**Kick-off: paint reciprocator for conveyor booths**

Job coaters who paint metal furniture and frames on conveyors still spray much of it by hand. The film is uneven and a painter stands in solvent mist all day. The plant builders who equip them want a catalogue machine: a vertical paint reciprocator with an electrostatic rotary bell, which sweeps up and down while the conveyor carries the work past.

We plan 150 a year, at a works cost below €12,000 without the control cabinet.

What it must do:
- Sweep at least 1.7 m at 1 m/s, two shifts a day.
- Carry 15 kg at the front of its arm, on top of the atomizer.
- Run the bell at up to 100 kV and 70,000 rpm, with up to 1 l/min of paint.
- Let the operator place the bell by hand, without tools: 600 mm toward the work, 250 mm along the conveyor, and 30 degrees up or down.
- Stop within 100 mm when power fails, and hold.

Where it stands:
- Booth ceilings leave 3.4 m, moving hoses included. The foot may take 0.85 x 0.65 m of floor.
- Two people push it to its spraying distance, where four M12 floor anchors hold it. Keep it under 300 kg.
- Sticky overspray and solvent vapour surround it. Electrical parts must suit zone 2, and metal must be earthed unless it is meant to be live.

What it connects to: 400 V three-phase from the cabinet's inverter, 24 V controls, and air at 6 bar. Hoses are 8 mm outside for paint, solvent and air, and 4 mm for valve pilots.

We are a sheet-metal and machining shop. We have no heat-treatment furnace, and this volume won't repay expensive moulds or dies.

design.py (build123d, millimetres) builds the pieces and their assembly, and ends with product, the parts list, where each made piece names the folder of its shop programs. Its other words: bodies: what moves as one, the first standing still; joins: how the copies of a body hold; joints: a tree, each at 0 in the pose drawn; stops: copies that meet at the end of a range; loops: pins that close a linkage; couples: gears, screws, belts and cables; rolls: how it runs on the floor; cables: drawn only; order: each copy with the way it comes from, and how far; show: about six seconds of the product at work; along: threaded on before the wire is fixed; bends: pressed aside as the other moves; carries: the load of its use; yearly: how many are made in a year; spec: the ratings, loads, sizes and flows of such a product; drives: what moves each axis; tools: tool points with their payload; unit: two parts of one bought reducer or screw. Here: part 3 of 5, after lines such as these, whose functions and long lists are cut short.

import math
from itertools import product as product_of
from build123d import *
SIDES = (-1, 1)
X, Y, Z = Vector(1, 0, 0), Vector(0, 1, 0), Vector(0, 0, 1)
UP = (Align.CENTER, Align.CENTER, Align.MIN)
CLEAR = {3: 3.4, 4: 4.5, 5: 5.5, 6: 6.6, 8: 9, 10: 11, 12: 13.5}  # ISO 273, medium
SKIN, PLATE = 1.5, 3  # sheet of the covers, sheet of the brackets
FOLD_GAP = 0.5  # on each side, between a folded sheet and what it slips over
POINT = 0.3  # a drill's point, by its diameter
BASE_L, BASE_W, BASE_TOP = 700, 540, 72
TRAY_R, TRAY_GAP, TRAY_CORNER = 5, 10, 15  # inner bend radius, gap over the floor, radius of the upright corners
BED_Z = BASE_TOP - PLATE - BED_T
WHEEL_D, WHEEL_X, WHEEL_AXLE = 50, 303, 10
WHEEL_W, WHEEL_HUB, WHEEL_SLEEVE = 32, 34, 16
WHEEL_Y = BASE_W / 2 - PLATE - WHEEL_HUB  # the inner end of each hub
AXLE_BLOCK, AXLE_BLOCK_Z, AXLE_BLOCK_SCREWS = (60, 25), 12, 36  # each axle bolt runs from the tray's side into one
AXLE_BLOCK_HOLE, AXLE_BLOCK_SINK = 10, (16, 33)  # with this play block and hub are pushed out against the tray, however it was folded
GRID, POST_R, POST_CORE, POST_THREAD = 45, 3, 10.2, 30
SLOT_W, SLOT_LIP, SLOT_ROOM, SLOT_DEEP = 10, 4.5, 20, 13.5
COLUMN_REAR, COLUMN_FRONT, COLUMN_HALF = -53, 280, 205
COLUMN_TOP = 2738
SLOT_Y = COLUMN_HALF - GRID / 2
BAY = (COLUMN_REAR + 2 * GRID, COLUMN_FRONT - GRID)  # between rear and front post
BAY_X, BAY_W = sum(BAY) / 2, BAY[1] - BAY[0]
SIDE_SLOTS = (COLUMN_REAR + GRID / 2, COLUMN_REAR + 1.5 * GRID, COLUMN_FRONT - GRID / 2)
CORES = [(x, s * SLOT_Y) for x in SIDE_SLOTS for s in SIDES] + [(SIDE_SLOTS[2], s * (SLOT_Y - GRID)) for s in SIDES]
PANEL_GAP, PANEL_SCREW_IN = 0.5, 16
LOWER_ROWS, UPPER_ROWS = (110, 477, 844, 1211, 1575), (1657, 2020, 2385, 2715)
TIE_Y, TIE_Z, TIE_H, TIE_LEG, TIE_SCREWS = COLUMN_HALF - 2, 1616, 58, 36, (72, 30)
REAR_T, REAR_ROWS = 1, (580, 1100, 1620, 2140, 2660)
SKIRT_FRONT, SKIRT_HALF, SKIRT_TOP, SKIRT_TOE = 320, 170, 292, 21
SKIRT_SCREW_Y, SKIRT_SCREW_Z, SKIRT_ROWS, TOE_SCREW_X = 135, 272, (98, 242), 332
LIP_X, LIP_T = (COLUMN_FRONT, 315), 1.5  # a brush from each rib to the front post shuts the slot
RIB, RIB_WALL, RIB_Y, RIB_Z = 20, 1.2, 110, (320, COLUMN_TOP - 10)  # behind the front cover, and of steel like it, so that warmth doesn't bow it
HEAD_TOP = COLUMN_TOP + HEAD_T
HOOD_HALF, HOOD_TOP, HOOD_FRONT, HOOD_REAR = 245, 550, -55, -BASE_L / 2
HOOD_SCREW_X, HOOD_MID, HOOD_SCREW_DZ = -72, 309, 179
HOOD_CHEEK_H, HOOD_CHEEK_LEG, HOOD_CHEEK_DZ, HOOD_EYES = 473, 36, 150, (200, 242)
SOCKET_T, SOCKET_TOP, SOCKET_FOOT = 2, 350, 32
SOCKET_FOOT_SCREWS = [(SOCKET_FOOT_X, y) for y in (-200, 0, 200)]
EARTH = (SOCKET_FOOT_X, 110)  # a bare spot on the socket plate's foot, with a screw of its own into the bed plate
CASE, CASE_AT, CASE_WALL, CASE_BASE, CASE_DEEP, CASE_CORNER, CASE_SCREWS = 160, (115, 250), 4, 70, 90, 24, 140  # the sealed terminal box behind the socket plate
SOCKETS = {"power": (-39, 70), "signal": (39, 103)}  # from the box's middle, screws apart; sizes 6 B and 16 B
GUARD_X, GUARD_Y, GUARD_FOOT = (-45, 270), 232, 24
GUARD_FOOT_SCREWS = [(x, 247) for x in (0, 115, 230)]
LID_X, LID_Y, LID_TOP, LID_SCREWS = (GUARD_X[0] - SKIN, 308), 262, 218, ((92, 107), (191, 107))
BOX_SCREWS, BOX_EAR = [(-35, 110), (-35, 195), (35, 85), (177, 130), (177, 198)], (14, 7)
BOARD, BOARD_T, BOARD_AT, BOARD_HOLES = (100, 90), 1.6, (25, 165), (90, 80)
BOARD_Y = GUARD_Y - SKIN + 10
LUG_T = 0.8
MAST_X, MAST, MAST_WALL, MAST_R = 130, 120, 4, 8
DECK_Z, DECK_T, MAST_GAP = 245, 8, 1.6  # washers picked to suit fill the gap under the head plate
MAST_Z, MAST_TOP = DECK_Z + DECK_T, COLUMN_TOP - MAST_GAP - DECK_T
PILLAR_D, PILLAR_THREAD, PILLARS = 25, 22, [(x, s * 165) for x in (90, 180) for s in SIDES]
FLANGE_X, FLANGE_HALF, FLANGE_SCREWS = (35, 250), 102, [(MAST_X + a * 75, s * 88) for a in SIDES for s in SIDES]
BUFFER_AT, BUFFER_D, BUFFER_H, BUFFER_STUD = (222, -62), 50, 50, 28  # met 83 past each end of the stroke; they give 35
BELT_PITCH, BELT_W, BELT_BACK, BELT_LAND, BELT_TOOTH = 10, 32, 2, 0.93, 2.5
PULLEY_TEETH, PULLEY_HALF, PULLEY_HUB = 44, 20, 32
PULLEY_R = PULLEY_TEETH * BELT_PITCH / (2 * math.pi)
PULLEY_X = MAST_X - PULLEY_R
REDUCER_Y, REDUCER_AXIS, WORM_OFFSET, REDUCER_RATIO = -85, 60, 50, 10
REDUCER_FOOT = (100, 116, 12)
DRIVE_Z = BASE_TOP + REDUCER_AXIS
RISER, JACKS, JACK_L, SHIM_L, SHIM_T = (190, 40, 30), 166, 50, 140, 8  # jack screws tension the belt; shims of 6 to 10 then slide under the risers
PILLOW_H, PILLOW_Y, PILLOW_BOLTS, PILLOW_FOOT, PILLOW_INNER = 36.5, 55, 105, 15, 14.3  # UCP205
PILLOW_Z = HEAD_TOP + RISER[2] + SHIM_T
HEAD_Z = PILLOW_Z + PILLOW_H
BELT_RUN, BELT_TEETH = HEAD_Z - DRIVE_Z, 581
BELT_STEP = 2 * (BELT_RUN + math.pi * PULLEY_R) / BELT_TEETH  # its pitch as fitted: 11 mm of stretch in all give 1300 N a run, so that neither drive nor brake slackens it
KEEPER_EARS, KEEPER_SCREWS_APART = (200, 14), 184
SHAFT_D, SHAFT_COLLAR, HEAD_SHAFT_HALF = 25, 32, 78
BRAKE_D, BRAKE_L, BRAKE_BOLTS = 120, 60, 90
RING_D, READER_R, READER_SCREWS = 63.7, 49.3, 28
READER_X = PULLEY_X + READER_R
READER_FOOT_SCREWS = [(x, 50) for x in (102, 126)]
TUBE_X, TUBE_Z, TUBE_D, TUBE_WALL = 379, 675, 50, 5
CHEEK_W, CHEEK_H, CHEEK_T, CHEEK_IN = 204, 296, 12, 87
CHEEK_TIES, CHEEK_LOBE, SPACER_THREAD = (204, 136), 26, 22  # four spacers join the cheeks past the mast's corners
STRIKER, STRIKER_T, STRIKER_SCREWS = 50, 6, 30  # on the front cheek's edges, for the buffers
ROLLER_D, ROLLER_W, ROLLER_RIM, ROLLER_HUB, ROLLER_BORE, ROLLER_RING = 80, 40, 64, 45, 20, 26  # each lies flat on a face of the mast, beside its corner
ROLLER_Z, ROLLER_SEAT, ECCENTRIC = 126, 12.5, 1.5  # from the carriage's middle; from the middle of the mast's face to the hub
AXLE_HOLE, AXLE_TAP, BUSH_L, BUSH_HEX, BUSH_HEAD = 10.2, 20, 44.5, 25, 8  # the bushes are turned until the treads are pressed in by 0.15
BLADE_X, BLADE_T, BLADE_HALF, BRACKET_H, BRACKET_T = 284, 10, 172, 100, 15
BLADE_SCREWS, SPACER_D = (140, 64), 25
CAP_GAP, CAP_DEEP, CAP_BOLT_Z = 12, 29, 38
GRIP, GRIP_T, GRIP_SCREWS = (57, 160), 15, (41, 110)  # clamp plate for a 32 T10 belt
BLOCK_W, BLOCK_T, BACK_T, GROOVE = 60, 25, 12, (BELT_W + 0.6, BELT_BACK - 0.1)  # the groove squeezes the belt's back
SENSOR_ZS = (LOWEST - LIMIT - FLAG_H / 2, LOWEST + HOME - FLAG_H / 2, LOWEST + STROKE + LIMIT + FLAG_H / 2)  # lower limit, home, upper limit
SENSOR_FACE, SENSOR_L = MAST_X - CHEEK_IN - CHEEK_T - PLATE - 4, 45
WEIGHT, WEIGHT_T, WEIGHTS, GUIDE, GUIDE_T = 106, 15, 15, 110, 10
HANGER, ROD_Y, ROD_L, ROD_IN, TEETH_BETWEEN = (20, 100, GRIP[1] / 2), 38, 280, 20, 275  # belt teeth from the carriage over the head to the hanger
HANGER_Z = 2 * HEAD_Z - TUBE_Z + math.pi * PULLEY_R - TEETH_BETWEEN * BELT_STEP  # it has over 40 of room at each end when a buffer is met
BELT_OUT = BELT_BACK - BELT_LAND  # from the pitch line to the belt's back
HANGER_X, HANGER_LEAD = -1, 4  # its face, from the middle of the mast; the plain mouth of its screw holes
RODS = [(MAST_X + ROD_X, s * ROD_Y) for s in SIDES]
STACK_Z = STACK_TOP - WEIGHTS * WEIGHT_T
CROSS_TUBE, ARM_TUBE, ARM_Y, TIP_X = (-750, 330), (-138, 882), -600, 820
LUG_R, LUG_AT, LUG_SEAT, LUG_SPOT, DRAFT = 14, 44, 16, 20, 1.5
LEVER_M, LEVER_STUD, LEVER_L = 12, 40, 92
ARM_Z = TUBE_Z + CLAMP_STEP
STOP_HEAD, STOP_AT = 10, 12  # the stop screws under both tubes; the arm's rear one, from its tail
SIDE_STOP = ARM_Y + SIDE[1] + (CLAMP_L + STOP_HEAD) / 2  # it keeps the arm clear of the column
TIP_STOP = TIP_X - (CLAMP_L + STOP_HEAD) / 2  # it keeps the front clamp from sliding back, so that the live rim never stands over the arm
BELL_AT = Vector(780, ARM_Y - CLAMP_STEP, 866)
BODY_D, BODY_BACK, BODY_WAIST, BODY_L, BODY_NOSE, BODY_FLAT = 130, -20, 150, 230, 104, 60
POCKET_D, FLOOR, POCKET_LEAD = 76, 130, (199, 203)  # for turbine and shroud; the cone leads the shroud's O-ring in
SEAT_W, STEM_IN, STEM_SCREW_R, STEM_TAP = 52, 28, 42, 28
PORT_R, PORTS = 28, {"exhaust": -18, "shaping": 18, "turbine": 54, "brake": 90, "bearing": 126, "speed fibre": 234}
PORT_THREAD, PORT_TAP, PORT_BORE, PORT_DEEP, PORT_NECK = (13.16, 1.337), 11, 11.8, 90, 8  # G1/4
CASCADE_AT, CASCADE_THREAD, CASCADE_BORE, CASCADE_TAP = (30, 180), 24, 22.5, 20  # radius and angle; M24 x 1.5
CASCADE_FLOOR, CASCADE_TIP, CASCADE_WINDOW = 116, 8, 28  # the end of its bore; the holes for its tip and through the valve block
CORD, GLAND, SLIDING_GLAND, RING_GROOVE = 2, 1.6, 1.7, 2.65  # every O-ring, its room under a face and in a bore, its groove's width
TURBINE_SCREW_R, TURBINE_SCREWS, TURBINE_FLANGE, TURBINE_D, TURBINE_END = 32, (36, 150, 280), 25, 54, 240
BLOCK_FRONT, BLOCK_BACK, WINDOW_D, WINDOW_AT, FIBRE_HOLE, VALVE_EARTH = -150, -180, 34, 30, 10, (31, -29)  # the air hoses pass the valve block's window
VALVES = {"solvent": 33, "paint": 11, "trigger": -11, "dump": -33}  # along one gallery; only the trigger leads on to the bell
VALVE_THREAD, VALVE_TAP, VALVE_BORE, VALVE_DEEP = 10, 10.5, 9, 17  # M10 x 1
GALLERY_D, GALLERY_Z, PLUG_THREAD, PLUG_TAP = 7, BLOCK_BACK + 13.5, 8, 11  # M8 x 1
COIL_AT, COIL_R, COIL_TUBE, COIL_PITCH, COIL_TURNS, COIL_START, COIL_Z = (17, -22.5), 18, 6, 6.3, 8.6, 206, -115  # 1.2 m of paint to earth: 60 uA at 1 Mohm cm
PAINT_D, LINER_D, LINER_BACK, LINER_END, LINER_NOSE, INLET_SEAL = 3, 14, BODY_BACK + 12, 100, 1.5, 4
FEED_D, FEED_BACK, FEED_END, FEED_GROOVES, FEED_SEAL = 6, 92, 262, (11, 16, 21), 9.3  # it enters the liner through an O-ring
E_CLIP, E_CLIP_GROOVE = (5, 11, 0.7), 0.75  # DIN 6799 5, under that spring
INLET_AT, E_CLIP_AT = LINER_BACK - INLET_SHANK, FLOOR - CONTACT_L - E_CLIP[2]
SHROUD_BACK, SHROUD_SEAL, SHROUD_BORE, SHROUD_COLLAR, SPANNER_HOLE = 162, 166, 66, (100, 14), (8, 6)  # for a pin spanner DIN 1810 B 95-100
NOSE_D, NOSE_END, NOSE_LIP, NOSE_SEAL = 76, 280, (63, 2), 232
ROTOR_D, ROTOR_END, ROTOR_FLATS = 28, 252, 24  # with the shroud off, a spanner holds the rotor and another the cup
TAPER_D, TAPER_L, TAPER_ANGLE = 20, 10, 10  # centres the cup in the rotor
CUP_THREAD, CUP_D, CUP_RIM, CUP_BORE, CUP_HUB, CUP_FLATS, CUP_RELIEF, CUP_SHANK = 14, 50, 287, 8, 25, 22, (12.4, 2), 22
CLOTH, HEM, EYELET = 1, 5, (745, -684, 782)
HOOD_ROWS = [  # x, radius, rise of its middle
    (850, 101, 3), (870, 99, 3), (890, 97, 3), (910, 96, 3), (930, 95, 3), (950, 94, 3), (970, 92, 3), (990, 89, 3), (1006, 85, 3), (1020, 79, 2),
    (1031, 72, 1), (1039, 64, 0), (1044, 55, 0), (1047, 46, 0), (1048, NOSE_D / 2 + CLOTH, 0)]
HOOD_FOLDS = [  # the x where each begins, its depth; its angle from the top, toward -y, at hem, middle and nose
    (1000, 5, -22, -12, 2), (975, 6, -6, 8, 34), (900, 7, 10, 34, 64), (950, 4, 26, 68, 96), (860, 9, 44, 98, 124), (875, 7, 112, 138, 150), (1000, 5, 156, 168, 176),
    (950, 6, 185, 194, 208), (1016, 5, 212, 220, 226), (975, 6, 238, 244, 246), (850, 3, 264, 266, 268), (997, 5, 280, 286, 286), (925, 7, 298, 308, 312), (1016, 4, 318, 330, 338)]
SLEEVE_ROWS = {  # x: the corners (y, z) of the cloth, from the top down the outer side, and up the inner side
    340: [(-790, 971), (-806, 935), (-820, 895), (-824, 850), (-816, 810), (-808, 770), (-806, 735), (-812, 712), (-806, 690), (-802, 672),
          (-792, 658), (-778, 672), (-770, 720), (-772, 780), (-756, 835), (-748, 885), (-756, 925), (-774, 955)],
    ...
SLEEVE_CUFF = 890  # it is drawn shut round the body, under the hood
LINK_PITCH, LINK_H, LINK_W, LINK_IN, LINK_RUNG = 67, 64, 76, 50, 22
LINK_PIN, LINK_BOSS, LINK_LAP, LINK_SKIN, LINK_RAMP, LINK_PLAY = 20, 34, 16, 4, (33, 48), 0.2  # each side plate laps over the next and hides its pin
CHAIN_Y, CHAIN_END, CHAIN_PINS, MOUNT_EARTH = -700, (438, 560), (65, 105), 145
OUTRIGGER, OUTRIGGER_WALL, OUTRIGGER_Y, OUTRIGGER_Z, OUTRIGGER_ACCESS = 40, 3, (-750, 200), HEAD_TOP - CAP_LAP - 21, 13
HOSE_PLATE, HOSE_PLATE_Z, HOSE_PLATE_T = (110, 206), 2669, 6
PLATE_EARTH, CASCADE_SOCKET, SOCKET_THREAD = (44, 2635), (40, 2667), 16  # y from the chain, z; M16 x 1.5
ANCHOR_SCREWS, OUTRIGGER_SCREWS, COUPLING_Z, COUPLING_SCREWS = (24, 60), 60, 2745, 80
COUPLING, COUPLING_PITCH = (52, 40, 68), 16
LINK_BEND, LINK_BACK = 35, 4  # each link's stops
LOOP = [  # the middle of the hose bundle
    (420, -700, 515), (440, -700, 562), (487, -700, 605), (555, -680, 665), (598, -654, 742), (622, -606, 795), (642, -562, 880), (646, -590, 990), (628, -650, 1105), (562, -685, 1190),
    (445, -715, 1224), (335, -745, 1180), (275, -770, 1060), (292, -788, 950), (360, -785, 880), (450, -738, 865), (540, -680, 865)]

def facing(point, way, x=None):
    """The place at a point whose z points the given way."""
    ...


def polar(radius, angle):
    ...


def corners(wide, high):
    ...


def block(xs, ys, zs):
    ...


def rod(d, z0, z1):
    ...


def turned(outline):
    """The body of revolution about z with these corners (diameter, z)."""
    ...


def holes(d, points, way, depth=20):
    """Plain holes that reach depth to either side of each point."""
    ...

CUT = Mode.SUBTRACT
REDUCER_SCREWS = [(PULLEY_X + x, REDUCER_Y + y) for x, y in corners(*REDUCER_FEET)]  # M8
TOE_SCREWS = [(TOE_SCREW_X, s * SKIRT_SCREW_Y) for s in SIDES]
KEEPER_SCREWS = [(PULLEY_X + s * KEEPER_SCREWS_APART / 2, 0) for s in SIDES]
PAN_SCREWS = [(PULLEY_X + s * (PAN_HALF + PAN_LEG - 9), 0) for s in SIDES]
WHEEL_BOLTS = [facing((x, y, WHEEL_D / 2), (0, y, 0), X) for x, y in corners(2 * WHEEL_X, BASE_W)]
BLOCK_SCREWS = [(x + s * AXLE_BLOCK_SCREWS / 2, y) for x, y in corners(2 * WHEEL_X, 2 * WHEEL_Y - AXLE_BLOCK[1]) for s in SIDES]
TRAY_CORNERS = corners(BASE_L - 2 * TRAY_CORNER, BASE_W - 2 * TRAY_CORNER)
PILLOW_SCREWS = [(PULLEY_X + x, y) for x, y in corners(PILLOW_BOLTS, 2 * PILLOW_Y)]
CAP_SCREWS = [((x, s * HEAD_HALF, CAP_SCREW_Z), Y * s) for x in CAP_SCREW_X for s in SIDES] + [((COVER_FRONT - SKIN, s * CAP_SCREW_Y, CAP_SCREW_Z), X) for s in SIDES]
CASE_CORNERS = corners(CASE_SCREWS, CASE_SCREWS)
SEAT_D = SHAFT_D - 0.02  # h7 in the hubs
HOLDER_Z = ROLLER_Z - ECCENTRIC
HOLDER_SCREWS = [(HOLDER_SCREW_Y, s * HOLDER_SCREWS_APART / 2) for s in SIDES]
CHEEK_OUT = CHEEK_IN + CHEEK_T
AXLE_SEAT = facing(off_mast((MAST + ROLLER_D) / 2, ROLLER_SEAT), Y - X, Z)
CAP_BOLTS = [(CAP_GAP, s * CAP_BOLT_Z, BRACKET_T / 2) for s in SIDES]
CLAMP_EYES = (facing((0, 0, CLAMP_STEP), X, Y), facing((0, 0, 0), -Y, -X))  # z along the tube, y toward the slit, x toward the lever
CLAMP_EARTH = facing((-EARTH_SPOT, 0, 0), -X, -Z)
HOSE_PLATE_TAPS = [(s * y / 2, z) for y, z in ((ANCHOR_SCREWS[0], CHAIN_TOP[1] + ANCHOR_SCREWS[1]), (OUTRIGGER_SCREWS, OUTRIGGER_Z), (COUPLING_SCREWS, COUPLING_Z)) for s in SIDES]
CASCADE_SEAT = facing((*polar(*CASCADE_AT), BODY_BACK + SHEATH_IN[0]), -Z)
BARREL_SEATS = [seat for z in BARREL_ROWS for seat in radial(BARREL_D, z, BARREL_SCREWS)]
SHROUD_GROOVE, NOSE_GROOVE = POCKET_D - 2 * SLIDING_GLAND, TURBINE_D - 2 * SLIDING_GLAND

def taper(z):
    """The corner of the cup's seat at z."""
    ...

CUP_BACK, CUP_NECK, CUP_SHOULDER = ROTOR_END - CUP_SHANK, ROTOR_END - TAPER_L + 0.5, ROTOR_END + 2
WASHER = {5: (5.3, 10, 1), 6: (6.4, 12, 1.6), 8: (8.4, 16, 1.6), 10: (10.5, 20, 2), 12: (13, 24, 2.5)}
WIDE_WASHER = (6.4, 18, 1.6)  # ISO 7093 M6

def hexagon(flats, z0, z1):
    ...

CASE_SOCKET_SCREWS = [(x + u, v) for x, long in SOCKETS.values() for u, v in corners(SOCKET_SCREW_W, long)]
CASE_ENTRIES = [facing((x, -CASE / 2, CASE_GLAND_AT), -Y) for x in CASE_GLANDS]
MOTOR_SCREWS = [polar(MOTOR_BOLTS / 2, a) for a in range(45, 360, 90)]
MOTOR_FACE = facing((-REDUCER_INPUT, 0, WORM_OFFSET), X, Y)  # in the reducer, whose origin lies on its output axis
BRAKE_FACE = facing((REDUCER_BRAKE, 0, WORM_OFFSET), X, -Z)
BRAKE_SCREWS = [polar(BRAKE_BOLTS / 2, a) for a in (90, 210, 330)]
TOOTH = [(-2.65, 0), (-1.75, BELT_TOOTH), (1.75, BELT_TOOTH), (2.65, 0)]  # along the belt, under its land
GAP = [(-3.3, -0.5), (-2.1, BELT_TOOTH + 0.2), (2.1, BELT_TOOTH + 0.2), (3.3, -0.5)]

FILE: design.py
BELT_PHASE = (TUBE_Z - DRIVE_Z) % BELT_STEP  # a tooth lies in the middle of the carriage's clamp
PULLEY_SET = facing((0, SEAT_D / 2 + 16, PULLEY_HUB - 6), Y)


def make_pulley():
    rim = PULLEY_R - BELT_LAND - 0.1
    with BuildPart() as pulley:
        with BuildSketch():
            Circle(rim)
            with PolarLocations(rim, PULLEY_TEETH):
                Polygon(*[(-v, -u) for u, v in GAP], align=None, mode=CUT)
        extrude(amount=PULLEY_HALF - 1.5, both=True)
        for s in SIDES:
            add(rod(2 * PULLEY_R + 8, s * PULLEY_HALF, s * (PULLEY_HALF - 1.5)))  # flanges
        add(rod(58, 0, PULLEY_HUB))
        add(rod(SHAFT_D, -PULLEY_HALF, PULLEY_HUB), mode=CUT)
        add(block((0, 15.8), (-4, 4), (-PULLEY_HALF, PULLEY_HUB)), mode=CUT)
        with Locations(PULLEY_SET):
            add(rod(6, -20, 5), mode=CUT)
    return pulley.part


def belt_point(s, inward):
    """The point s along the pitch line, up the rear run from the drive pulley."""
    lap, along = divmod(s, BELT_RUN + math.pi * PULLEY_R)
    turn = max(along - BELT_RUN, 0) / PULLEY_R
    x, y = -(PULLEY_R - inward) * math.cos(turn), min(along, BELT_RUN) + (PULLEY_R - inward) * math.sin(turn)
    return (-x, BELT_RUN - y) if lap % 2 else (x, y)


def make_belt():
    """An open length whose ends meet in the carriage's clamp; drawn endless"""
    inside = [belt_point(BELT_PHASE + k * BELT_STEP + u, BELT_LAND + v) for k in range(BELT_TEETH) for u, v in TOOTH]
    with BuildSketch() as back:
        with Locations((0, BELT_RUN / 2)):
            SlotCenterToCenter(BELT_RUN, 2 * (PULLEY_R + BELT_OUT), rotation=90)
    with BuildPart() as belt:
        extrude(Face(back.wire(), [Wire.make_polygon(inside)]), amount=BELT_W, dir=Z)
    return belt.part


def make_clamp_plate(start):
    """Its lands lie on z = 0. From start 0 it is half a plate."""
    with BuildPart() as plate:
        add(block((-GRIP[0] / 2, GRIP[0] / 2), (start, GRIP[1] / 2), (-GRIP_T, 0)))
        with BuildSketch(Plane.YZ):
            with GridLocations(BELT_PITCH, 0, GRIP[1] // BELT_PITCH + 1, 1):
                Polygon(*[(u, -v) for u, v in GAP], align=None)
        extrude(amount=GRIP[0] / 2, both=True, mode=CUT)
        add(holes(CLEAR[8], corners(*GRIP_SCREWS), Z), mode=CUT)
    return plate.part


RING_SET = facing((0, SEAT_D / 2 + 6, 14), Y)


def make_encoder_ring():
    with BuildPart() as ring:
        add(turned([(SHAFT_D, 0), (RING_D, 0), (RING_D, 10), (39, 10), (39, 18), (SHAFT_D, 18)]))
        with Locations(RING_SET):
            add(rod(4, -10, 5), mode=CUT)
    return ring.part


def make_encoder_reader():
    """About the middle of its two screws; the ring lies toward -x."""
    with BuildPart() as reader:
        add(block((-17, 8), (-17.5, 17.5), (0, 10)))
        fillet(reader.edges().filter_by(Axis.Z), 1.5)
        add(holes(CLEAR[3], [(0, s * READER_SCREWS / 2) for s in SIDES], Z), mode=CUT)
        with Locations(facing((8, 0, 5), X)):
            add(rod(7, 0, 4))
    return reader.part

def make_pillow_block():
    hub = 34.5
    with BuildPart() as housing:
        with BuildSketch():
            RectangleRounded(140, 38, 11)
            with GridLocations(PILLOW_BOLTS, 0, 2, 1):
                SlotOverall(18, 13, mode=CUT)
        extrude(amount=PILLOW_FOOT)
        with BuildSketch(Plane.XZ):
            with Locations((0, PILLOW_H)):
                Circle(hub)
            Polygon((-1.12 * hub, 7), (1.12 * hub, 7), (hub, PILLOW_H), (-hub, PILLOW_H), align=None)
        extrude(amount=11.5, both=True)
        with Locations(Pos(0, 0, PILLOW_H) * Rot(0, 40, 0)):
            add(rod(6, 0, hub + 7))  # grease nipple
        with Locations(facing((0, 0, PILLOW_H), Y)):
            add(turned([(0, -20), (48, -20), (48, -8.5), (33.8, -8.5), (33.8, -3.1), (38.1, -3.1), (38.1, 3.1), (33.8, 3.1), (33.8, 8.5), (48, 8.5), (48, 20), (0, 20)]), mode=CUT)  # seals and raceway
    return housing.part


PILLOW_SET = facing((0, SEAT_D / 2 + 6, 14.8), Y)


def make_pillow_ring():
    with BuildPart() as ring:
        add(turned([(SHAFT_D, -PILLOW_INNER), (33.7, -PILLOW_INNER), (33.7, -3), (38, -3), (38, 3), (33.7, 3), (33.7, 19.8), (SHAFT_D, 19.8)]))
        with Locations(PILLOW_SET):
            add(rod(6, -10, 5), mode=CUT)
    return ring.part


def make_roller():
    """The wheel's centre, with the outer rings of its two bearings."""
    side = (ROLLER_HUB - ROLLER_W) / 2
    half = [(ROLLER_RING + 0.1, 1), (42, 1), (42, 0.5), (50, 0.5), (50, side), (ROLLER_RIM, side)]
    return turned(half + [(d, ROLLER_HUB - z) for d, z in half[::-1]])


def make_roller_tread():
    with BuildPart() as tread:
        with Locations((0, 0, ROLLER_HUB / 2)):
            Cylinder(ROLLER_D / 2, ROLLER_W)
            fillet(tread.edges().filter_by(GeomType.CIRCLE), 3)
            Cylinder(ROLLER_RIM / 2, ROLLER_W, mode=CUT)
    return tread.part


def make_roller_sleeve():
    """The inner rings and the spacer between them."""
    return turned([(ROLLER_BORE, 0), (ROLLER_RING, 0), (ROLLER_RING, ROLLER_HUB), (ROLLER_BORE, ROLLER_HUB)])


def make_wheel():
    """With the outer rings of its two bearings."""
    with BuildPart() as wheel:
        with Locations((0, 0, WHEEL_HUB / 2)):
            Cylinder(WHEEL_D / 2, WHEEL_W)
            fillet(wheel.edges().filter_by(GeomType.CIRCLE), 4)
            Cylinder((WHEEL_SLEEVE + 0.1) / 2, WHEEL_W, mode=CUT)
    return wheel.part


def make_wheel_sleeve():
    """The inner rings and the spacer between them."""
    return turned([(WHEEL_AXLE + 0.1, 0), (WHEEL_SLEEVE, 0), (WHEEL_SLEEVE, WHEEL_HUB), (WHEEL_AXLE + 0.1, WHEEL_HUB)])


def make_buffer_stud():
    return turned([(0, -BUFFER_STUD), (8, -BUFFER_STUD), (10, 1 - BUFFER_STUD), (10, 0), (BUFFER_D - 0.6, 0), (BUFFER_D - 0.6, 2.5), (0, 2.5)])


def make_buffer():
    with BuildPart() as rubber:
        add(rod(BUFFER_D, 2.5, BUFFER_H))
        fillet(rubber.edges().group_by(Axis.Z)[-1], 6)
    return rubber.part


def make_sensor():
    return turned([(0, 0), (10.5, 0), (10.5, -1), (12, -1), (12, 5 - SENSOR_L), (10.5, 5 - SENSOR_L), (10.5, -SENSOR_L), (0, -SENSOR_L)])


def make_lever_stud():
    return turned([(0, -LEVER_STUD), (LEVER_M - 2, -LEVER_STUD), (LEVER_M, 1 - LEVER_STUD), (LEVER_M, 0), (19, 0), (19, 10), (16, 10), (16, 20), (6, 20), (6, 31), (12, 31), (12, 34), (0, 34)])


def make_lever():
    with BuildPart() as lever:
        for x, z, wide, high in ((0, 25, 15, 12), (27, 31, 13, 10), (60, 43, 15, 10), (LEVER_L, 49, 16, 10)):
            with BuildSketch(Plane((x, 0, z), x_dir=Y, z_dir=X)):
                Ellipse(wide / 2, high / 2)
        loft()
        add(turned([(0, 10), (25, 10), (22, 33.5), (19, 35), (0, 35)]))
        add(turned([(0, 10), (16.1, 10), (16.1, 20.3), (6.2, 20.3), (6.2, 30.9), (12.3, 30.9), (12.3, 36), (0, 36)]), mode=CUT)
    return lever.part


def link_sides(start, end, bored=True, pinned=True):
    """Both side plates, smooth outside, with a bore at x = start and a pin at x = end. The chain bends toward -y, until the plates' ends meet."""
    def stops(x, way, jointed):
        back, bend = (way * (half * math.tan(math.radians(angle / 2)) + LINK_PLAY) for angle in (LINK_BACK, LINK_BEND))
        return [(x + back, half), (x + way * LINK_PLAY, 0), (x + bend, -half)] if jointed else [(x, half), (x, -half)]

    half, inside, outside = LINK_H / 2, LINK_IN / 2, LINK_W / 2
    under = outside - LINK_SKIN
    rear = [(start + LINK_RAMP[0], under - LINK_PLAY), (start + LINK_RAMP[1], outside)] if bored else [(start, under - LINK_PLAY), (start, outside)]
    front = [(end + LINK_LAP, outside), (end + LINK_LAP, under), (end - LINK_LAP, under), (end - LINK_LAP, under - LINK_PLAY)] if pinned else [(end, outside), (end, under - LINK_PLAY)]
    with BuildPart() as sides:
        with BuildSketch(Plane.XY.offset(inside)):
            Polygon(*stops(start, 1, bored), *stops(end, -1, pinned)[::-1], align=None)
            if bored:
                with Locations((start, 0)):
                    Circle(LINK_BOSS / 2)
                    Circle(LINK_PIN / 2, mode=CUT)
            if pinned:
                with Locations((end, 0)):
                    Circle(LINK_BOSS / 2 + LINK_PLAY, mode=CUT)
        extrude(amount=under - LINK_PLAY - inside)
        with BuildSketch(Plane.XZ):
            Polygon(*(rear + front)[::-1], align=None)
        extrude(amount=half, both=True)
        if pinned:
            with Locations((end, 0)):
                add(rod(LINK_BOSS + 2 * LINK_PLAY, inside, under), mode=CUT)
                add(rod(LINK_PIN - LINK_PLAY, inside, under))
        mirror(about=Plane.XY)
    return sides.part


LINK_WEB = (LINK_PITCH - LINK_RUNG) / 2  # from a pivot to the rungs
RUNG = (LINK_H / 2 - 6, LINK_H / 2)


def make_chain_link():
    with BuildPart() as link:
        add(link_sides(0, LINK_PITCH))
        for s in SIDES:
            add(block((LINK_WEB, LINK_PITCH - LINK_WEB), [s * y for y in RUNG], (-LINK_IN / 2, LINK_IN / 2)))
    return link.part


CHAIN_PIN_D, PIN_L = 8, 80


def make_chain_end():
    """Open toward the front, where the hoses leave."""
    top = -CHAIN_PINS[1] - 18
    with BuildPart() as end:
        add(link_sides(top, 0, bored=False))
        add(block((top, -LINK_WEB), [-y for y in RUNG], (-LINK_IN / 2, LINK_IN / 2)))
        with Locations([(-z, 0) for z in CHAIN_PINS]):
            add(rod(18, LINK_W / 2, PIN_L - LINK_W / 2 - 0.3))
            add(rod(CHAIN_PIN_D + 0.15, -PIN_L, PIN_L), mode=CUT)
    return end.part


def make_chain_pin():
    with BuildPart() as pin:
        add(turned([(0, -PIN_L - 11), (6, -PIN_L - 11), (6, -PIN_L), (CHAIN_PIN_D, -PIN_L), (CHAIN_PIN_D, 0), (13, 0), (13, 5.5), (0, 5.5)]))
        add(hexagon(4, 2.2, 5.5), mode=CUT)
    return pin.part


def make_chain_anchor():
    top = ANCHOR_SCREWS[1] + 15
    with BuildPart() as anchor:
        add(link_sides(0, top, pinned=False))
        add(block((LINK_WEB, top), RUNG, (-LINK_IN / 2, LINK_IN / 2)))
        add(holes(CLEAR[6], [(ANCHOR_SCREWS[1], LINK_H / 2, s * ANCHOR_SCREWS[0] / 2) for s in SIDES], Y, 6), mode=CUT)
    return anchor.part


LANES = [(a, b) for b in (-15, -5, 5, 15) for a in (-15, -5, 5, 15)]  # across the chain's height and width
HOSES = (*[8] * 8, *[4] * 4)  # four for air and the fibre's guide; solvent, paint and dump; four valve pilots
COUPLING_PORTS = [(b * COUPLING_PITCH, COUPLING[2] / 2 - a * COUPLING_PITCH) for b in (-1, 0, 1) for a in (-1.5, -0.5, 0.5, 1.5)]
BUNDLE, STRAP_W, STRAP_T = (40, 40), 7.6, 1.5


def make_bundle_tie():
    """Two linked ties, one round the hoses and one round the lower chain pin, take the pull off the terminals."""
    way = Vector(LOOP[3]) - Vector(LOOP[1])
    across = Plane(LOOP[2], x_dir=Y.cross(way), z_dir=way)
    knot = across.from_local_coords((-(BUNDLE[0] + CHAIN_PIN_D) / 2 - STRAP_T - 0.3, 0, 0))
    pin = Vector(CHAIN_END[0], CHAIN_END[1] + CHAIN_PINS[0])
    link = Vector(knot.X, knot.Z) - pin
    with BuildPart() as tie:
        with BuildSketch(across):
            RectangleRounded(BUNDLE[0] + 2 * STRAP_T, BUNDLE[1] + 2 * STRAP_T, 4 + STRAP_T)
            RectangleRounded(*BUNDLE, 4, mode=CUT)
        with BuildSketch(Plane.XZ.offset(-CHAIN_Y)):
            with Locations(pin + link / 2):
                for d, mode in ((CHAIN_PIN_D + 2 * STRAP_T, Mode.ADD), (CHAIN_PIN_D, CUT)):
                    SlotCenterToCenter(link.length, d, rotation=math.degrees(math.atan2(link.Y, link.X)), mode=mode)
        extrude(amount=STRAP_W / 2, both=True)
    return tie.part


def make_hose_coupling():
    """Its back lies on z = 0, the hoses come from -y."""
    with BuildPart() as coupling:
        Box(*COUPLING, align=UP)
        Box(COUPLING_SCREWS + 16, 30, 6, align=UP)
        add(holes(CLEAR[6], [(s * COUPLING_SCREWS / 2, 0) for s in SIDES], Z), mode=CUT)
        for d, (x, z) in zip(HOSES, COUPLING_PORTS):
            add(holes(d + 0.2, [(x, s * COUPLING[1] / 2, z) for s in SIDES], Y, 15), mode=CUT)
    return coupling.part


PLUG_SEAT, PLUG_L = (7, 16), 56


def make_cascade_socket():
    with BuildPart() as socket:
        add(turned([(0, -22), (12, -22), (12, -9), (SOCKET_THREAD, -9), (SOCKET_THREAD, 0), (15, 0), (15, PLUG_SEAT[1]), (12, PLUG_SEAT[1]), (12, PLUG_SEAT[0]), (0, PLUG_SEAT[0])]))
        add(hexagon(19, 0, 4))
    return socket.part


def make_cascade_plug():
    return turned([(0, PLUG_SEAT[0] + 1), (12, PLUG_SEAT[0] + 1), (12, PLUG_SEAT[1]), (15, PLUG_SEAT[1]), (15, PLUG_L - 8), (9, PLUG_L), (0, PLUG_L)])


VANES_D, VANES_AT, PILOT_SEAL = 44, (FLOOR + 10, FLOOR + 20), 14


def make_turbine():
    flange, outer, barrel, bore, chamber = FLOOR + TURBINE_FLANGE, POCKET_D - 0.1, TURBINE_D - 0.1, ROTOR_D + 0.06, VANES_D + 7
    with BuildPart() as turbine:
        add(turned([(9, FLOOR), (PILOT_SEAL, FLOOR), (PILOT_SEAL, FLOOR + GLAND), (PILOT_SEAL + 2 * RING_GROOVE, FLOOR + GLAND), (PILOT_SEAL + 2 * RING_GROOVE, FLOOR),
                    (outer - 1, FLOOR), (outer, FLOOR + 0.5), (outer, flange), (barrel, flange),
                    (barrel, NOSE_SEAL), (NOSE_GROOVE, NOSE_SEAL), (NOSE_GROOVE, NOSE_SEAL + RING_GROOVE), (barrel, NOSE_SEAL + RING_GROOVE), (barrel, TURBINE_END - 1), (barrel - 1, TURBINE_END),
                    (bore, TURBINE_END), (bore, VANES_AT[1] + 0.05), (chamber, VANES_AT[1] + 0.05), (chamber, VANES_AT[0] - 0.05), (bore, VANES_AT[0] - 0.05), (bore, FLOOR + 4), (9, FLOOR + 4)]))
        for name, angle in PORTS.items():
            with Locations(Rot(0, 0, angle) * Pos(PORT_R, 0)):
                add(rod(PORT_NECK + 2 * CORD, FLOOR, FLOOR + GLAND), mode=CUT)
                if name == "shaping":  # goes on into the shroud
                    add(rod(7, FLOOR, FLOOR + 8), mode=CUT)
                    add(Pos(3, 0) * rod(6, FLOOR + 3, flange), mode=CUT)
                else:  # leads in to the bearing or the wheel
                    add(rod(7, FLOOR, VANES_AT[1] - 1), mode=CUT)
                    add(block((-6, 0), (-2.5, 2.5), (VANES_AT[0] + 1, VANES_AT[1] - 1)), mode=CUT)
        add(holes(CLEAR[4], [(*polar(TURBINE_SCREW_R, a), FLOOR) for a in TURBINE_SCREWS], Z, TURBINE_FLANGE), mode=CUT)
    return turbine.part


def make_turbine_rotor():
    back, seat, (wheel, wheel_end) = FLOOR + 5, ROTOR_END - TAPER_L, VANES_AT
    with BuildPart() as rotor:
        add(turned([(8, back), (ROTOR_D, back), (ROTOR_D, wheel), (VANES_D, wheel), (VANES_D, wheel_end), (ROTOR_D, wheel_end), (ROTOR_D, ROTOR_END),
                    taper(ROTOR_END), taper(seat), (CUP_THREAD, seat), (CUP_THREAD, CUP_BACK - 2), (8, CUP_BACK - 2)]))
        for s in SIDES:
            add(block((-ROTOR_D, ROTOR_D), (s * ROTOR_FLATS / 2, s * ROTOR_D), (TURBINE_END + 1, ROTOR_END)), mode=CUT)
        with Locations((0, 0, sum(VANES_AT) / 2)):
            with PolarLocations(VANES_D / 2 - 1, 15):
                Box(7, 4, 7, rotation=(0, 0, 30), mode=CUT)  # buckets
    return rotor.part


CASCADE_NUT, CASCADE_END = (172, 182), 200  # from its seat: hexagon and plug stand behind the valve block


def make_cascade():
    """Screws in along -z; its tip touches the turbine, and its keyed plug is at the far end."""
    tip, neck, d = CASCADE_SEAT.position.Z - FLOOR, CASCADE_SEAT.position.Z - CASCADE_FLOOR + 1, CASCADE_THREAD
    with BuildPart() as cascade:
        add(turned([(0, tip), (6, tip), (6, neck), (22, neck), (22, -16), (d, -16), (d, 0), (26, 0), (26, 6), (d, 6), (d, CASCADE_NUT[0]), (16, CASCADE_NUT[0]), (16, CASCADE_END), (0, CASCADE_END)]))
        add(hexagon(27, *CASCADE_NUT))
    return cascade.part


def make_e_clip():
    groove, outside, thick = E_CLIP
    with BuildPart() as clip:
        with BuildSketch():
            Circle(outside / 2)
            Circle(groove / 2, mode=CUT)
            Rectangle(outside, 4.1, align=(Align.MIN, Align.CENTER), mode=CUT)
        extrude(amount=thick)
    return clip.part


VALVE_PORTS = ((-3.5, 8), (5.5, 4))  # place and size of the fluid hose and of the pilot hose
VALVE_SHANK, VALVE_L = 9, 38


def make_valve():
    with BuildPart() as valve:
        add(turned([(PAINT_D, -VALVE_SHANK), (VALVE_THREAD, -VALVE_SHANK), (VALVE_THREAD, 0), (20, 0), (20, VALVE_L), (0, VALVE_L), (0, 30), (PAINT_D, 30)]))
        for x, d in VALVE_PORTS:
            add(holes(d + 0.2, [(x, 0, VALVE_L)], Z, 14), mode=CUT)
    return valve.part


def make_trigger_valve():
    """It takes the paint in at its side, and lets it out through its nose, which seals on the bore's floor."""
    nose, side, (x, d) = 6, BLOCK_BACK - GALLERY_Z, VALVE_PORTS[1]
    floor = [(across, -VALVE_DEEP - POINT * (VALVE_BORE - across)) for across in (PAINT_D, nose)]
    with BuildPart() as valve:
        add(turned([*floor, (nose, -VALVE_SHANK), (VALVE_THREAD, -VALVE_SHANK), (VALVE_THREAD, 0), (20, 0), (20, VALVE_L), (0, VALVE_L), (0, -VALVE_SHANK), (PAINT_D, -VALVE_SHANK)]))
        add(holes(2.5, [(0, 0, side)], Y, nose), mode=CUT)
        add(holes(d + 0.2, [(x, 0, VALVE_L)], Z, 14), mode=CUT)
    return valve.part


def make_gallery_plug():
    with BuildPart() as plug:
        add(rod(PLUG_THREAD, -8, 0))
        add(hexagon(4, -4, 0), mode=CUT)
    return plug.part


PORT_SHANK, UNION_SEAT, UNION_L = 9, 4, 20


def make_fitting():
    with BuildPart() as fitting:
        add(turned([(0, -PORT_SHANK), (PORT_THREAD[0], -PORT_SHANK), (PORT_THREAD[0], 0), (16, 0), (16, 18.5), (13, 18.5), (13, 21), (8.2, 21), (8.2, 2.5), (0, 2.5)]))
        add(hexagon(6, -PORT_SHANK, 2.5), mode=CUT)  # it is turned from inside
    return fitting.part


def make_silencer():
    return turned([(8, -PORT_SHANK), (PORT_THREAD[0], -PORT_SHANK), (PORT_THREAD[0], 0), (15.5, 0), (15.5, 26), (12, 28), (0, 28), (0, 24), (8, 24)])


def make_union(thread_d, shank, flats):
    """A compression fitting for the paint coil."""
    with BuildPart() as union:
        add(turned([(0, -shank), (thread_d, -shank), (thread_d, 0), (10, 0), (10, UNION_L), (0, UNION_L)]))
        add(hexagon(flats, 0, 5))
        add(hexagon(12, 9, UNION_L - 1))
        add(rod(PAINT_D, -shank, UNION_L), mode=CUT)
        add(rod(COIL_TUBE, UNION_SEAT, UNION_L), mode=CUT)
    return union.part


def make_paint_coil():
    start, end = Vector(0, VALVES["trigger"], BLOCK_FRONT + UNION_SEAT), Vector(0, 0, INLET_AT - UNION_SEAT)
    straight = Z * (UNION_L - UNION_SEAT + 1)
    turns = Pos(*COIL_AT, COIL_Z) * Rot(0, 0, COIL_START) * Edge.make_helix(COIL_PITCH, COIL_PITCH * COIL_TURNS, COIL_R)
    with BuildPart() as coil:
        with BuildLine() as path:
            Line(start, start + straight)
            Spline(start + straight, turns @ 0, tangents=(Z, turns % 0))
            add(turns)
            Spline(turns @ 1, end - straight, tangents=(turns % 1, Z))
            Line(end - straight, end)
        with BuildSketch(Plane(start)):
            Circle(COIL_TUBE / 2)
            Circle(PAINT_D / 2, mode=CUT)
        sweep(path=path.wire())
    return coil.part


def make_cover_hood():
    """A blunt bag, smooth behind: a few long folds run slantwise over it, and small gathers meet at the nose."""
    first, last = HOOD_ROWS[0][0], HOOD_ROWS[-1][0]

    def ring(x, radius, rise):
        def spot(angle, sunk=0):
            high, across = polar(radius - sunk, angle)
            return x, -across, rise + high

        t = (x - first) / (last - first)
        angles = [hem * (1 - t) * (1 - 2 * t) + 4 * middle * t * (1 - t) + nose * t * (2 * t - 1) for *_, hem, middle, nose in HOOD_FOLDS]
        folds = [spot(angle, deep * max(0, min(1, (x - start) / 30, (last - x) / 5))) for angle, (start, deep, *_) in zip(angles, HOOD_FOLDS)]
        return Wire([Edge.make_three_point_arc(p, spot(a + (b - a) % 360 / 2), q) for a, b, p, q in zip(angles, angles[1:] + angles, folds, folds[1:] + folds)])

    lining = [ring(x, radius - CLOTH, rise) for x, radius, rise in HOOD_ROWS]
    with BuildPart() as hood:
        add(Solid.make_loft([ring(*row) for row in HOOD_ROWS], ruled=True))
        add(Solid.make_loft([Pos(-CLOTH, 0, 0) * wire for wire in lining] + lining[-1:], ruled=True), mode=CUT)
    return hood.part


def creased(rings):
    """Flat panels from ring to ring; their creases rise toward the front."""
    panels = []
    for rear, front in zip(rings, rings[1:]):
        for n in range(len(rear)):
            a, b, c, d = rear[n - 1], rear[n], front[n], front[n - 1]
            panels += [(a, b, d), (b, c, d)] if b.Z < a.Z else [(a, b, c), (a, c, d)]
    return Solid(Shell([Face(Wire.make_polygon(panel)) for panel in (rings[0], *panels, rings[-1])]))


def make_cover_sleeve():
    """Stiff non-woven cloth: it hangs flat behind the atomizer, in long sharp creases."""
    def inner(ring):
        lefts = [X.cross(b - a).normalized() for a, b in zip(ring[-1:] + ring, ring)]
        return [p + (a + b) * (CLOTH / (1 + a.dot(b))) for p, a, b in zip(ring, lefts, lefts[1:] + lefts)]

    rings = [[Vector(x, *corner) for corner in row] for x, row in SLEEVE_ROWS.items()]
    cuff = Vector(SLEEVE_CUFF, BELL_AT.Y, BELL_AT.Z)
    rings.append([cuff + Vector(0, p.Y - cuff.Y, p.Z - cuff.Z).normalized() * (BODY_D / 2 + HEM) for p in rings[-1]])
    with BuildPart() as cover:
        add(creased(rings))
        add(creased([inner(ring) for ring in rings]), mode=CUT)
        with BuildSketch(Plane(cuff, z_dir=X)):
            Circle(BODY_D / 2 + HEM + CLOTH)
            Circle(BODY_D / 2, mode=CUT)
        extrude(amount=HEM)
        with Locations((TIP_X, BELL_AT.Y, 0)):
            add(rod(TUBE_D + 2, ARM_Z, BELL_AT.Z), mode=CUT)
        add(holes(16, [EYELET], X - Z, 15), mode=CUT)  # for the clamp's earth wire
    return cover.part


# Where the pieces stand

def seats(points, way):
    return [facing(p, way) for p in points]


def on_plate(points, z, way=Z):
    return seats([(*p, z) for p in points], way)


def raised(places, by):
    return [place * Pos(0, 0, by) for place in places]


def side_wall(x, y, z=0):
    """On the side of the column that y names, upright and facing out."""
    s = math.copysign(1, y)
    return facing((x, y, z), Y * s, X * -s)


def slot_seats(points, way):
    return [facing(p, way, Z) for p in points]


def pulley_frame(z):
    """Turned so that its gaps meet the belt's teeth."""
    return facing((PULLEY_X, 0, z), Y, -X) * Rot(0, 0, math.degrees((TUBE_Z - z) % BELT_STEP / PULLEY_R))


HALF_TURNS = (Rot(0, 0, 180), Rot(0, 0, 0))  # for the -y side, for the +y side
BOTH_ENDS = (Rot(0, 0, 0), Rot(180, 0, 0))
POSTS = [Pos(COLUMN_REAR + GRID, s * SLOT_Y, BASE_TOP) for s in SIDES] + [Pos(SIDE_SLOTS[2], s * (COLUMN_HALF - GRID), BASE_TOP) * Rot(0, 0, 90) for s in SIDES]
PANEL_ROWS = (*LOWER_ROWS, *UPPER_ROWS)
PANEL_BLOCKS = [facing((x, s * SLOT_Y, z), Z * (a * s), X * a) for x, a in zip(BAY, (1, -1)) for s in SIDES for z in PANEL_ROWS]
SLOTS = {  # where a screw enters a post's slot
    "Tie screw": [facing((x, s * SLOT_Y, TIE_Z), X * a, Z) for x, a in zip(BAY, (1, -1)) for s in SIDES],
    "Rear cover screw": slot_seats([(COLUMN_REAR, s * SLOT_Y, z) for s in SIDES for z in REAR_ROWS], -X),
    "Outrigger screw": slot_seats([(COLUMN_REAR, s * SLOT_Y, OUTRIGGER_Z) for s in SIDES], -X),
    "Hood cheek screw": slot_seats([(COLUMN_REAR, y, HOOD_MID + z) for y, z in corners(2 * SLOT_Y, 2 * HOOD_CHEEK_DZ)], -X),
    "Skirt wing screw": slot_seats([(COLUMN_FRONT, s * SLOT_Y, z) for s in SIDES for z in SKIRT_ROWS], X),
    "Sensor bracket screw": slot_seats([(SIDE_SLOTS[0], COLUMN_HALF - GRID, z) for z in SENSOR_ZS], -Y)}
TERMINAL_BOX = facing((HOOD_REAR + SOCKET_T, *CASE_AT), X, Y)
TERMINAL_LID, ENTRIES = TERMINAL_BOX * Pos(0, 0, CASE_BASE), [TERMINAL_BOX * entry for entry in CASE_ENTRIES]
SOCKET_AT = {name: TERMINAL_BOX * facing((x, 0, 0), -Z, -X) for name, (x, _) in SOCKETS.items()}
BOARD_PLACE = side_wall(BOARD_AT[0], BOARD_Y, BOARD_AT[1])
REDUCER = Pos(PULLEY_X, REDUCER_Y, DRIVE_Z)
MOTOR, BRAKE = REDUCER * MOTOR_FACE, REDUCER * BRAKE_FACE
DRIVE, HEAD = pulley_frame(DRIVE_Z), pulley_frame(HEAD_Z)
ENCODER_RING, READER = DRIVE * Pos(0, 0, PULLEY_HUB), facing((READER_X, PULLEY_HUB, DRIVE_Z), Y, X)
PILLOW_RINGS = [HEAD * Rot(0, turn, 0) * Pos(0, 0, PILLOW_Y) for turn in (180, 0)]
PILLOWS = [(PULLEY_X, s * PILLOW_Y) for s in SIDES]
BUFFERS = [Pos(*BUFFER_AT, MAST_Z), facing((*BUFFER_AT, MAST_TOP), -Z)]
CHEEK_REAR, CHEEK_FRONT = MAST_X - CHEEK_OUT, MAST_X + CHEEK_OUT  # their outer faces
HOLDERS = [Pos(MAST_X, 0, TUBE_Z + s * HOLDER_Z) * Rot(0, 0, turn) * end for turn in (180, 0) for end in BOTH_ENDS for s in SIDES]  # four on the rear cheek, four on the front one
AXLES = [facing((holder * AXLE_SEAT).position, (holder * AXLE_SEAT).z_axis.direction, Z * (TUBE_Z - holder.position.Z)) for holder in HOLDERS]  # x toward the carriage's middle
ROLLERS_AT = [axle * Pos(-ECCENTRIC, 0) for axle in AXLES]
CHEEKS = [facing((x, 0, TUBE_Z), X, Y) for x in (CHEEK_REAR, CHEEK_FRONT - CHEEK_T)]
CARRIAGE_GRIP = facing((CHEEK_REAR - BLOCK_T - GRIP_T, 0, TUBE_Z), -X, -Y)
WEIGHT_GRIP = facing((MAST_X + HANGER_X, 0, HANGER_Z - HANGER[2] / 2), X, Y)
WEIGHT_SCREWS = corners(*GRIP_SCREWS)[1::2]
JACK_AT = [(PULLEY_X + x, y) for x, y in corners(JACKS, 2 * PILLOW_Y)]
BLADE = facing((BLADE_X, 0, TUBE_Z), X, Y)
MOUNT_Y = CHAIN_Y + LINK_W / 2
TUBE_CAPS = [facing((TUBE_X, y + BRACKET_T, TUBE_Z), -Y, X) for y in (-BLADE_HALF - BRACKET_T, BLADE_HALF)] + [facing((TUBE_X, MOUNT_Y, TUBE_Z), Y, -X)]
CAP_SEATS = [cap * facing((CAP_GAP + CAP_DEEP, y, z), X, Y) for cap in TUBE_CAPS for _, y, z in CAP_BOLTS]
CLAMPS = [Pos(TUBE_X, ARM_Y, TUBE_Z), facing((TIP_X, BELL_AT.Y, ARM_Z), Y, X)]
LEVER_TURNS = (258, 0, 270, 270)
LEVERS = [clamp * eye * facing((LUG_SEAT, LUG_AT, 0), X, Y) * Rot(0, 0, turn) for (clamp, eye), turn in zip(product_of(CLAMPS, CLAMP_EYES), LEVER_TURNS)]
ATOMIZER = facing(BELL_AT, X, Y)
HOSE_PLATE_FRONT = COLUMN_REAR + HOSE_PLATE_T
COUPLING_AT = facing((HOSE_PLATE_FRONT, CHAIN_Y, COUPLING_Z), X, Y)
CONNECTOR = facing((HOSE_PLATE_FRONT, CHAIN_Y + CASCADE_SOCKET[0], CASCADE_SOCKET[1]), X, Y)
CASCADE = ATOMIZER * CASCADE_SEAT
BOARD_COVER = facing((0, GUARD_Y, 0), Y, X)
STRIKERS = [facing((CHEEK_FRONT - CHEEK_T / 2, BUFFER_AT[1], TUBE_Z + s * CHEEK_H / 2), Z * s, X) for s in SIDES]


def atomizer_seats(radius, angles, z, way=Z):
    return [ATOMIZER * facing((*polar(radius, a), z), way, Vector(polar(1, a))) for a in angles]


def spots(frame, points, z, way=Z):
    return [frame * place for place in on_plate(points, z, way)]


PORT_SEATS = dict(zip(PORTS, atomizer_seats(PORT_R, PORTS.values(), BODY_BACK, -Z)))
LUGS = [  # frame, carriage, valves, hose plate, front clamp
    Pos(*EARTH, BASE_TOP + SOCKET_T), facing((CHAIN_END[0], MOUNT_Y, CHAIN_END[1] + MOUNT_EARTH), -Y, Z), ATOMIZER * facing((*VALVE_EARTH, BLOCK_BACK), -Z, -Y),
    facing((HOSE_PLATE_FRONT, CHAIN_Y + PLATE_EARTH[0], PLATE_EARTH[1]), X, -Y), CLAMPS[1] * CLAMP_EARTH * Rot(0, 0, 25)]
O_RINGS = {  # bore, places
    "Port O-ring": (PORT_NECK, atomizer_seats(PORT_R, PORTS.values(), FLOOR + GLAND / 2)),
    "Pilot O-ring": (PILOT_SEAL, [ATOMIZER * Pos(0, 0, FLOOR + GLAND / 2)]),
    "Shroud O-ring": (POCKET_D - 2 * CORD, [ATOMIZER * Pos(0, 0, SHROUD_SEAL + RING_GROOVE / 2)]),
    "Nose O-ring": (TURBINE_D - 2 * CORD, [ATOMIZER * Pos(0, 0, NOSE_SEAL + RING_GROOVE / 2)]),
    "Inlet O-ring": (INLET_SEAL, [ATOMIZER * Pos(0, 0, LINER_BACK + GLAND / 2)]),
    "Feed O-ring": (FEED_D, [ATOMIZER * Pos(0, 0, LINER_END - RING_GROOVE / 2)])}
WETTED = ("Inlet O-ring", "Feed O-ring")  # by paint and solvent; the others seal air

WASHERS = {  # size, places
    "Flange washer": (8, on_plate(FLANGE_SCREWS, COLUMN_TOP - MAST_GAP)),
    "Pillow washer": (10, on_plate(PILLOW_SCREWS, PILLOW_Z + PILLOW_FOOT)),
    "Rod washer": (10, on_plate(RODS, STACK_Z - GUIDE_T, -Z)),
    "Outrigger washer": (6, raised(SLOTS["Outrigger screw"], OUTRIGGER_WALL)),
    "Hose plate washer": (6, seats([(COLUMN_REAR - OUTRIGGER_WALL, CHAIN_Y + s * OUTRIGGER_SCREWS / 2, OUTRIGGER_Z) for s in SIDES], -X)),
    "Earth washer": (6, raised(LUGS, LUG_T))}
SKIRT_SEATS = {
    "wing": raised(SLOTS["Skirt wing screw"], SKIN),
    "front": seats([(SKIRT_FRONT, s * SKIRT_SCREW_Y, SKIRT_SCREW_Z) for s in SIDES], X),
    "toe": on_plate(TOE_SCREWS, BASE_TOP + SKIN)}


def on_washers(name):
    d, places = WASHERS[name]
    return raised(places, WASHER[d][2])


SCREWS = {  # standard, thread, length, places; on drive, carriage and counterweight they are set with threadlocker
    "Pan screw": ("ISO7380", 6, 8, on_plate(PAN_SCREWS, BED_Z - SKIN, -Z)),
    "Jack screw": ("ISO4017", 8, JACK_L, on_plate(JACK_AT, HEAD_TOP + JACK_L)),
    "Stem screw": ("ISO4762", 8, 60, atomizer_seats(STEM_SCREW_R, [270], BODY_BACK, -Z)),
    "Barrel screw": ("ISO10642", 5, 16, [ATOMIZER * seat for seat in BARREL_SEATS]),
    "Core screw": ("ISO4762", 6, 45, spots(ATOMIZER, [COIL_AT], BLOCK_BACK, -Z)),
    "Stop screw": ("ISO4762", 6, 8, seats([(TUBE_X, SIDE_STOP, TUBE_Z - TUBE_D / 2), (ARM_TUBE[0] + STOP_AT, ARM_Y, ARM_Z - TUBE_D / 2), (TIP_STOP, ARM_Y, ARM_Z - TUBE_D / 2)], -Z)),
    "Striker screw": ("ISO10642", 5, 16, [p for at in STRIKERS for p in spots(at, [(0, s * STRIKER_SCREWS / 2) for s in SIDES], STRIKER_T)]),
    "Cover screw": ("ISO4762", 4, 12, seats([(x, GUARD_Y + BOX_EAR[1], z) for x, z in BOX_SCREWS], Y)),
    "Axle block screw": ("ISO4762", 8, 35, on_plate(BLOCK_SCREWS, AXLE_BLOCK_SINK[1], -Z)),
    "Wheel bolt": ("ISO7380", WHEEL_AXLE, 60, WHEEL_BOLTS),
    "Post foot screw": ("ISO4762", 12, 35, on_plate(CORES, BED_Z, -Z)),
    "Post head screw": ("ISO4762", 12, 35, on_plate(CORES, HEAD_TOP)),
    "Pillar screw": ("ISO4762", 10, 30, on_plate(PILLARS, BED_Z, -Z)),
    "Deck screw": ("ISO4762", 10, 25, on_plate(PILLARS, MAST_Z)),
    "Flange screw": ("ISO10642", 8, 20, on_plate(FLANGE_SCREWS, HEAD_TOP)),
    "Reducer screw": ("ISO4762", 8, 25, on_plate(REDUCER_SCREWS, BASE_TOP + REDUCER_FOOT[2])),
    "Motor bolt": ("ISO4017", 6, 20, spots(MOTOR, MOTOR_SCREWS, 10)),
    "Brake screw": ("ISO4762", 5, 70, spots(BRAKE, BRAKE_SCREWS, BRAKE_L)),
    "Pulley set screw": ("ISO4026", 6, 16, [DRIVE * PULLEY_SET, HEAD * PULLEY_SET]),
    "Ring set screw": ("ISO4026", 4, 6, [ENCODER_RING * RING_SET]),
    "Pillow set screw": ("ISO4026", 6, 6, [ring * PILLOW_SET for ring in PILLOW_RINGS]),
    "Pillow screw": ("ISO4762", 10, 65, on_washers("Pillow washer")),
    "Reader bracket screw": ("ISO7380", 6, 12, on_plate(READER_FOOT_SCREWS, BASE_TOP + PLATE)),
    "Reader screw": ("ISO4762", 3, 16, spots(READER, [(0, s * READER_SCREWS / 2) for s in SIDES], 10)),
    "Sensor bracket screw": ("ISO7380", 6, 14, raised(SLOTS["Sensor bracket screw"], PLATE)),
    "Tie screw": ("ISO7380", 6, 14, raised(SLOTS["Tie screw"], PLATE)),
    "Hood cheek screw": ("ISO7380", 6, 14, raised(SLOTS["Hood cheek screw"], PLATE)),
    "Rear cover screw": ("ISO7380", 6, 12, raised(SLOTS["Rear cover screw"], REAR_T)),
    "Skirt wing screw": ("ISO7380", 6, 14, raised(SKIRT_SEATS["wing"], WIDE_WASHER[2])),
    "Outrigger screw": ("ISO4762", 6, 16, on_washers("Outrigger washer")),
    "Hose plate screw": ("ISO4762", 6, 12, on_washers("Hose plate washer")),
    "Panel screw": ("ISO7380", 5, 12, [block * facing((PANEL_SCREW_IN, GRID / 2, 0), Y) for block in PANEL_BLOCKS]),
    "Tie plate screw": ("ISO7380", 6, 10, [p for s in SIDES for p in spots(side_wall(BAY_X, s * TIE_Y, TIE_Z), corners(*TIE_SCREWS), PLATE)]),
    "Skirt screw": ("ISO7380", 6, 12, raised(SKIRT_SEATS["front"], WIDE_WASHER[2])),
    "Toe screw": ("ISO7380", 6, 14, raised(SKIRT_SEATS["toe"], WIDE_WASHER[2])),
    "Top cap screw": ("ISO7380", 5, 12, [facing(Vector(p) + way * (SKIN + (SKIN if way.X else FOLD_GAP)), way) for p, way in CAP_SCREWS]),
    "Hood screw": ("ISO7380", 6, 10, [facing((HOOD_SCREW_X, s * HOOD_HALF, HOOD_MID + a * HOOD_SCREW_DZ), Y * s) for s in SIDES for a in SIDES]),
    "Socket plate screw": ("ISO7380", 6, 12, on_plate(SOCKET_FOOT_SCREWS, BASE_TOP + SOCKET_T)),
    "Socket screw": ("ISO4762", 4, 10, spots(TERMINAL_BOX, CASE_SOCKET_SCREWS, -4, -Z)),
    "Terminal box screw": ("ISO7380", 6, 12, spots(TERMINAL_BOX, CASE_CORNERS, -SOCKET_T, -Z)),
    "Terminal lid screw": ("ISO4762", 6, 30, spots(TERMINAL_BOX, CASE_CORNERS, CASE_DEEP)),
    "Earth screw": ("ISO7380", 6, 14, on_washers("Earth washer")[:-1]),
    "Clamp earth screw": ("ISO7380", 6, 10, on_washers("Earth washer")[-1:]),
    "Guard screw": ("ISO7380", 6, 12, on_plate(GUARD_FOOT_SCREWS, BASE_TOP + SKIN)),
    "Lid screw": ("ISO7380", 5, 12, seats([(x, LID_Y, z) for x, z in LID_SCREWS], Y)),
    "Board screw": ("ISO4762", 3, 8, spots(BOARD_PLACE, corners(*BOARD_HOLES), BOARD_T)),
    "Belt screw": ("ISO4762", 8, 65, spots(CARRIAGE_GRIP, corners(*GRIP_SCREWS), BACK_T)),
    "Hanger screw": ("ISO4762", 8, 35, spots(WEIGHT_GRIP, WEIGHT_SCREWS, -GRIP_T, -Z)),
    "Keeper screw": ("ISO4762", 6, 25, on_plate(KEEPER_SCREWS, BASE_TOP + KEEPER_EARS[1])),
    "Axle screw": ("ISO4762", 10, 70, raised(AXLES, ROLLER_HUB + BUSH_HEAD)),
    "Roller block screw": ("ISO4762", 8, 25, [holder * facing((CHEEK_OUT, *p), X) for holder in HOLDERS for p in HOLDER_SCREWS]),
    "Cheek screw": ("ISO4762", 10, 30, spots(CHEEKS[0], corners(*CHEEK_TIES), 0, -Z) + spots(CHEEKS[1], corners(*CHEEK_TIES), CHEEK_T)),
    "Flag screw": ("ISO4762", 8, 16, seats([(CHEEK_REAR - PLATE, BLADE_SCREWS[0] / 2, TUBE_Z + s * BLADE_SCREWS[1] / 2) for s in SIDES], -X)),
    "Blade screw": ("ISO4762", 8, 80, spots(BLADE, corners(*BLADE_SCREWS), BLADE_T)),
    "Cap bolt": ("DIN6921", 8, 70, CAP_SEATS),  # tightened to 12 N m, the two saddles hold the cross tube against 300 N m
    "Anchor screw": ("ISO7380", 6, 12, seats([(HOSE_PLATE_FRONT + 6, CHAIN_Y + y, z) for y, z in HOSE_PLATE_TAPS[:2]], X)),
    "Coupling screw": ("ISO7380", 6, 12, seats([(HOSE_PLATE_FRONT + 6, CHAIN_Y + y, z) for y, z in HOSE_PLATE_TAPS[4:]], X)),
    "Turbine screw": ("ISO4762", 4, 40, atomizer_seats(TURBINE_SCREW_R, TURBINE_SCREWS, FLOOR + TURBINE_FLANGE))}

GUIDE_WHEEL = ("Roller", "Roller tread", "Roller sleeve")
AT = {  # pieces of which there are several
    "Tray corner": [Pos(x, y, TRAY_GAP) * Rot(0, 0, turn) for (x, y), turn in zip(TRAY_CORNERS, (180, 90, 270, 0))],
    "Axle block": [Pos(p) for p in corners(2 * WHEEL_X, 2 * WHEEL_Y - AXLE_BLOCK[1])],
    **dict.fromkeys(("Wheel", "Wheel sleeve"), raised(WHEEL_BOLTS, -PLATE - WHEEL_HUB)),
    "Post": POSTS,
    "Side strip": [Pos(x, s * COLUMN_HALF, BASE_TOP + 0.5) * turn for x in SIDE_SLOTS for s, turn in zip(SIDES, HALF_TURNS)],
    "Front strip": [Pos(COLUMN_FRONT, s * y, SKIRT_TOP + 0.5) * Rot(0, 0, -90) for y in (SLOT_Y, SLOT_Y - GRID) for s in SIDES],
    "Slot nut": raised([place for places in SLOTS.values() for place in places], -SLOT_LIP),
    "Panel block": PANEL_BLOCKS,
    "Upper panel": [side_wall(BAY_X, s * (COLUMN_HALF - SKIN)) for s in SIDES],
    "Tie": [Pos(BAY_X, s * TIE_Y, TIE_Z) * turn for s, turn in zip(SIDES, HALF_TURNS)],
    "Tie plate": [side_wall(BAY_X, s * TIE_Y, TIE_Z) for s in SIDES],
    "Slot lip": [Pos(0, s * (RIB_Y + RIB / 2 + LIP_T / 2)) for s in SIDES],
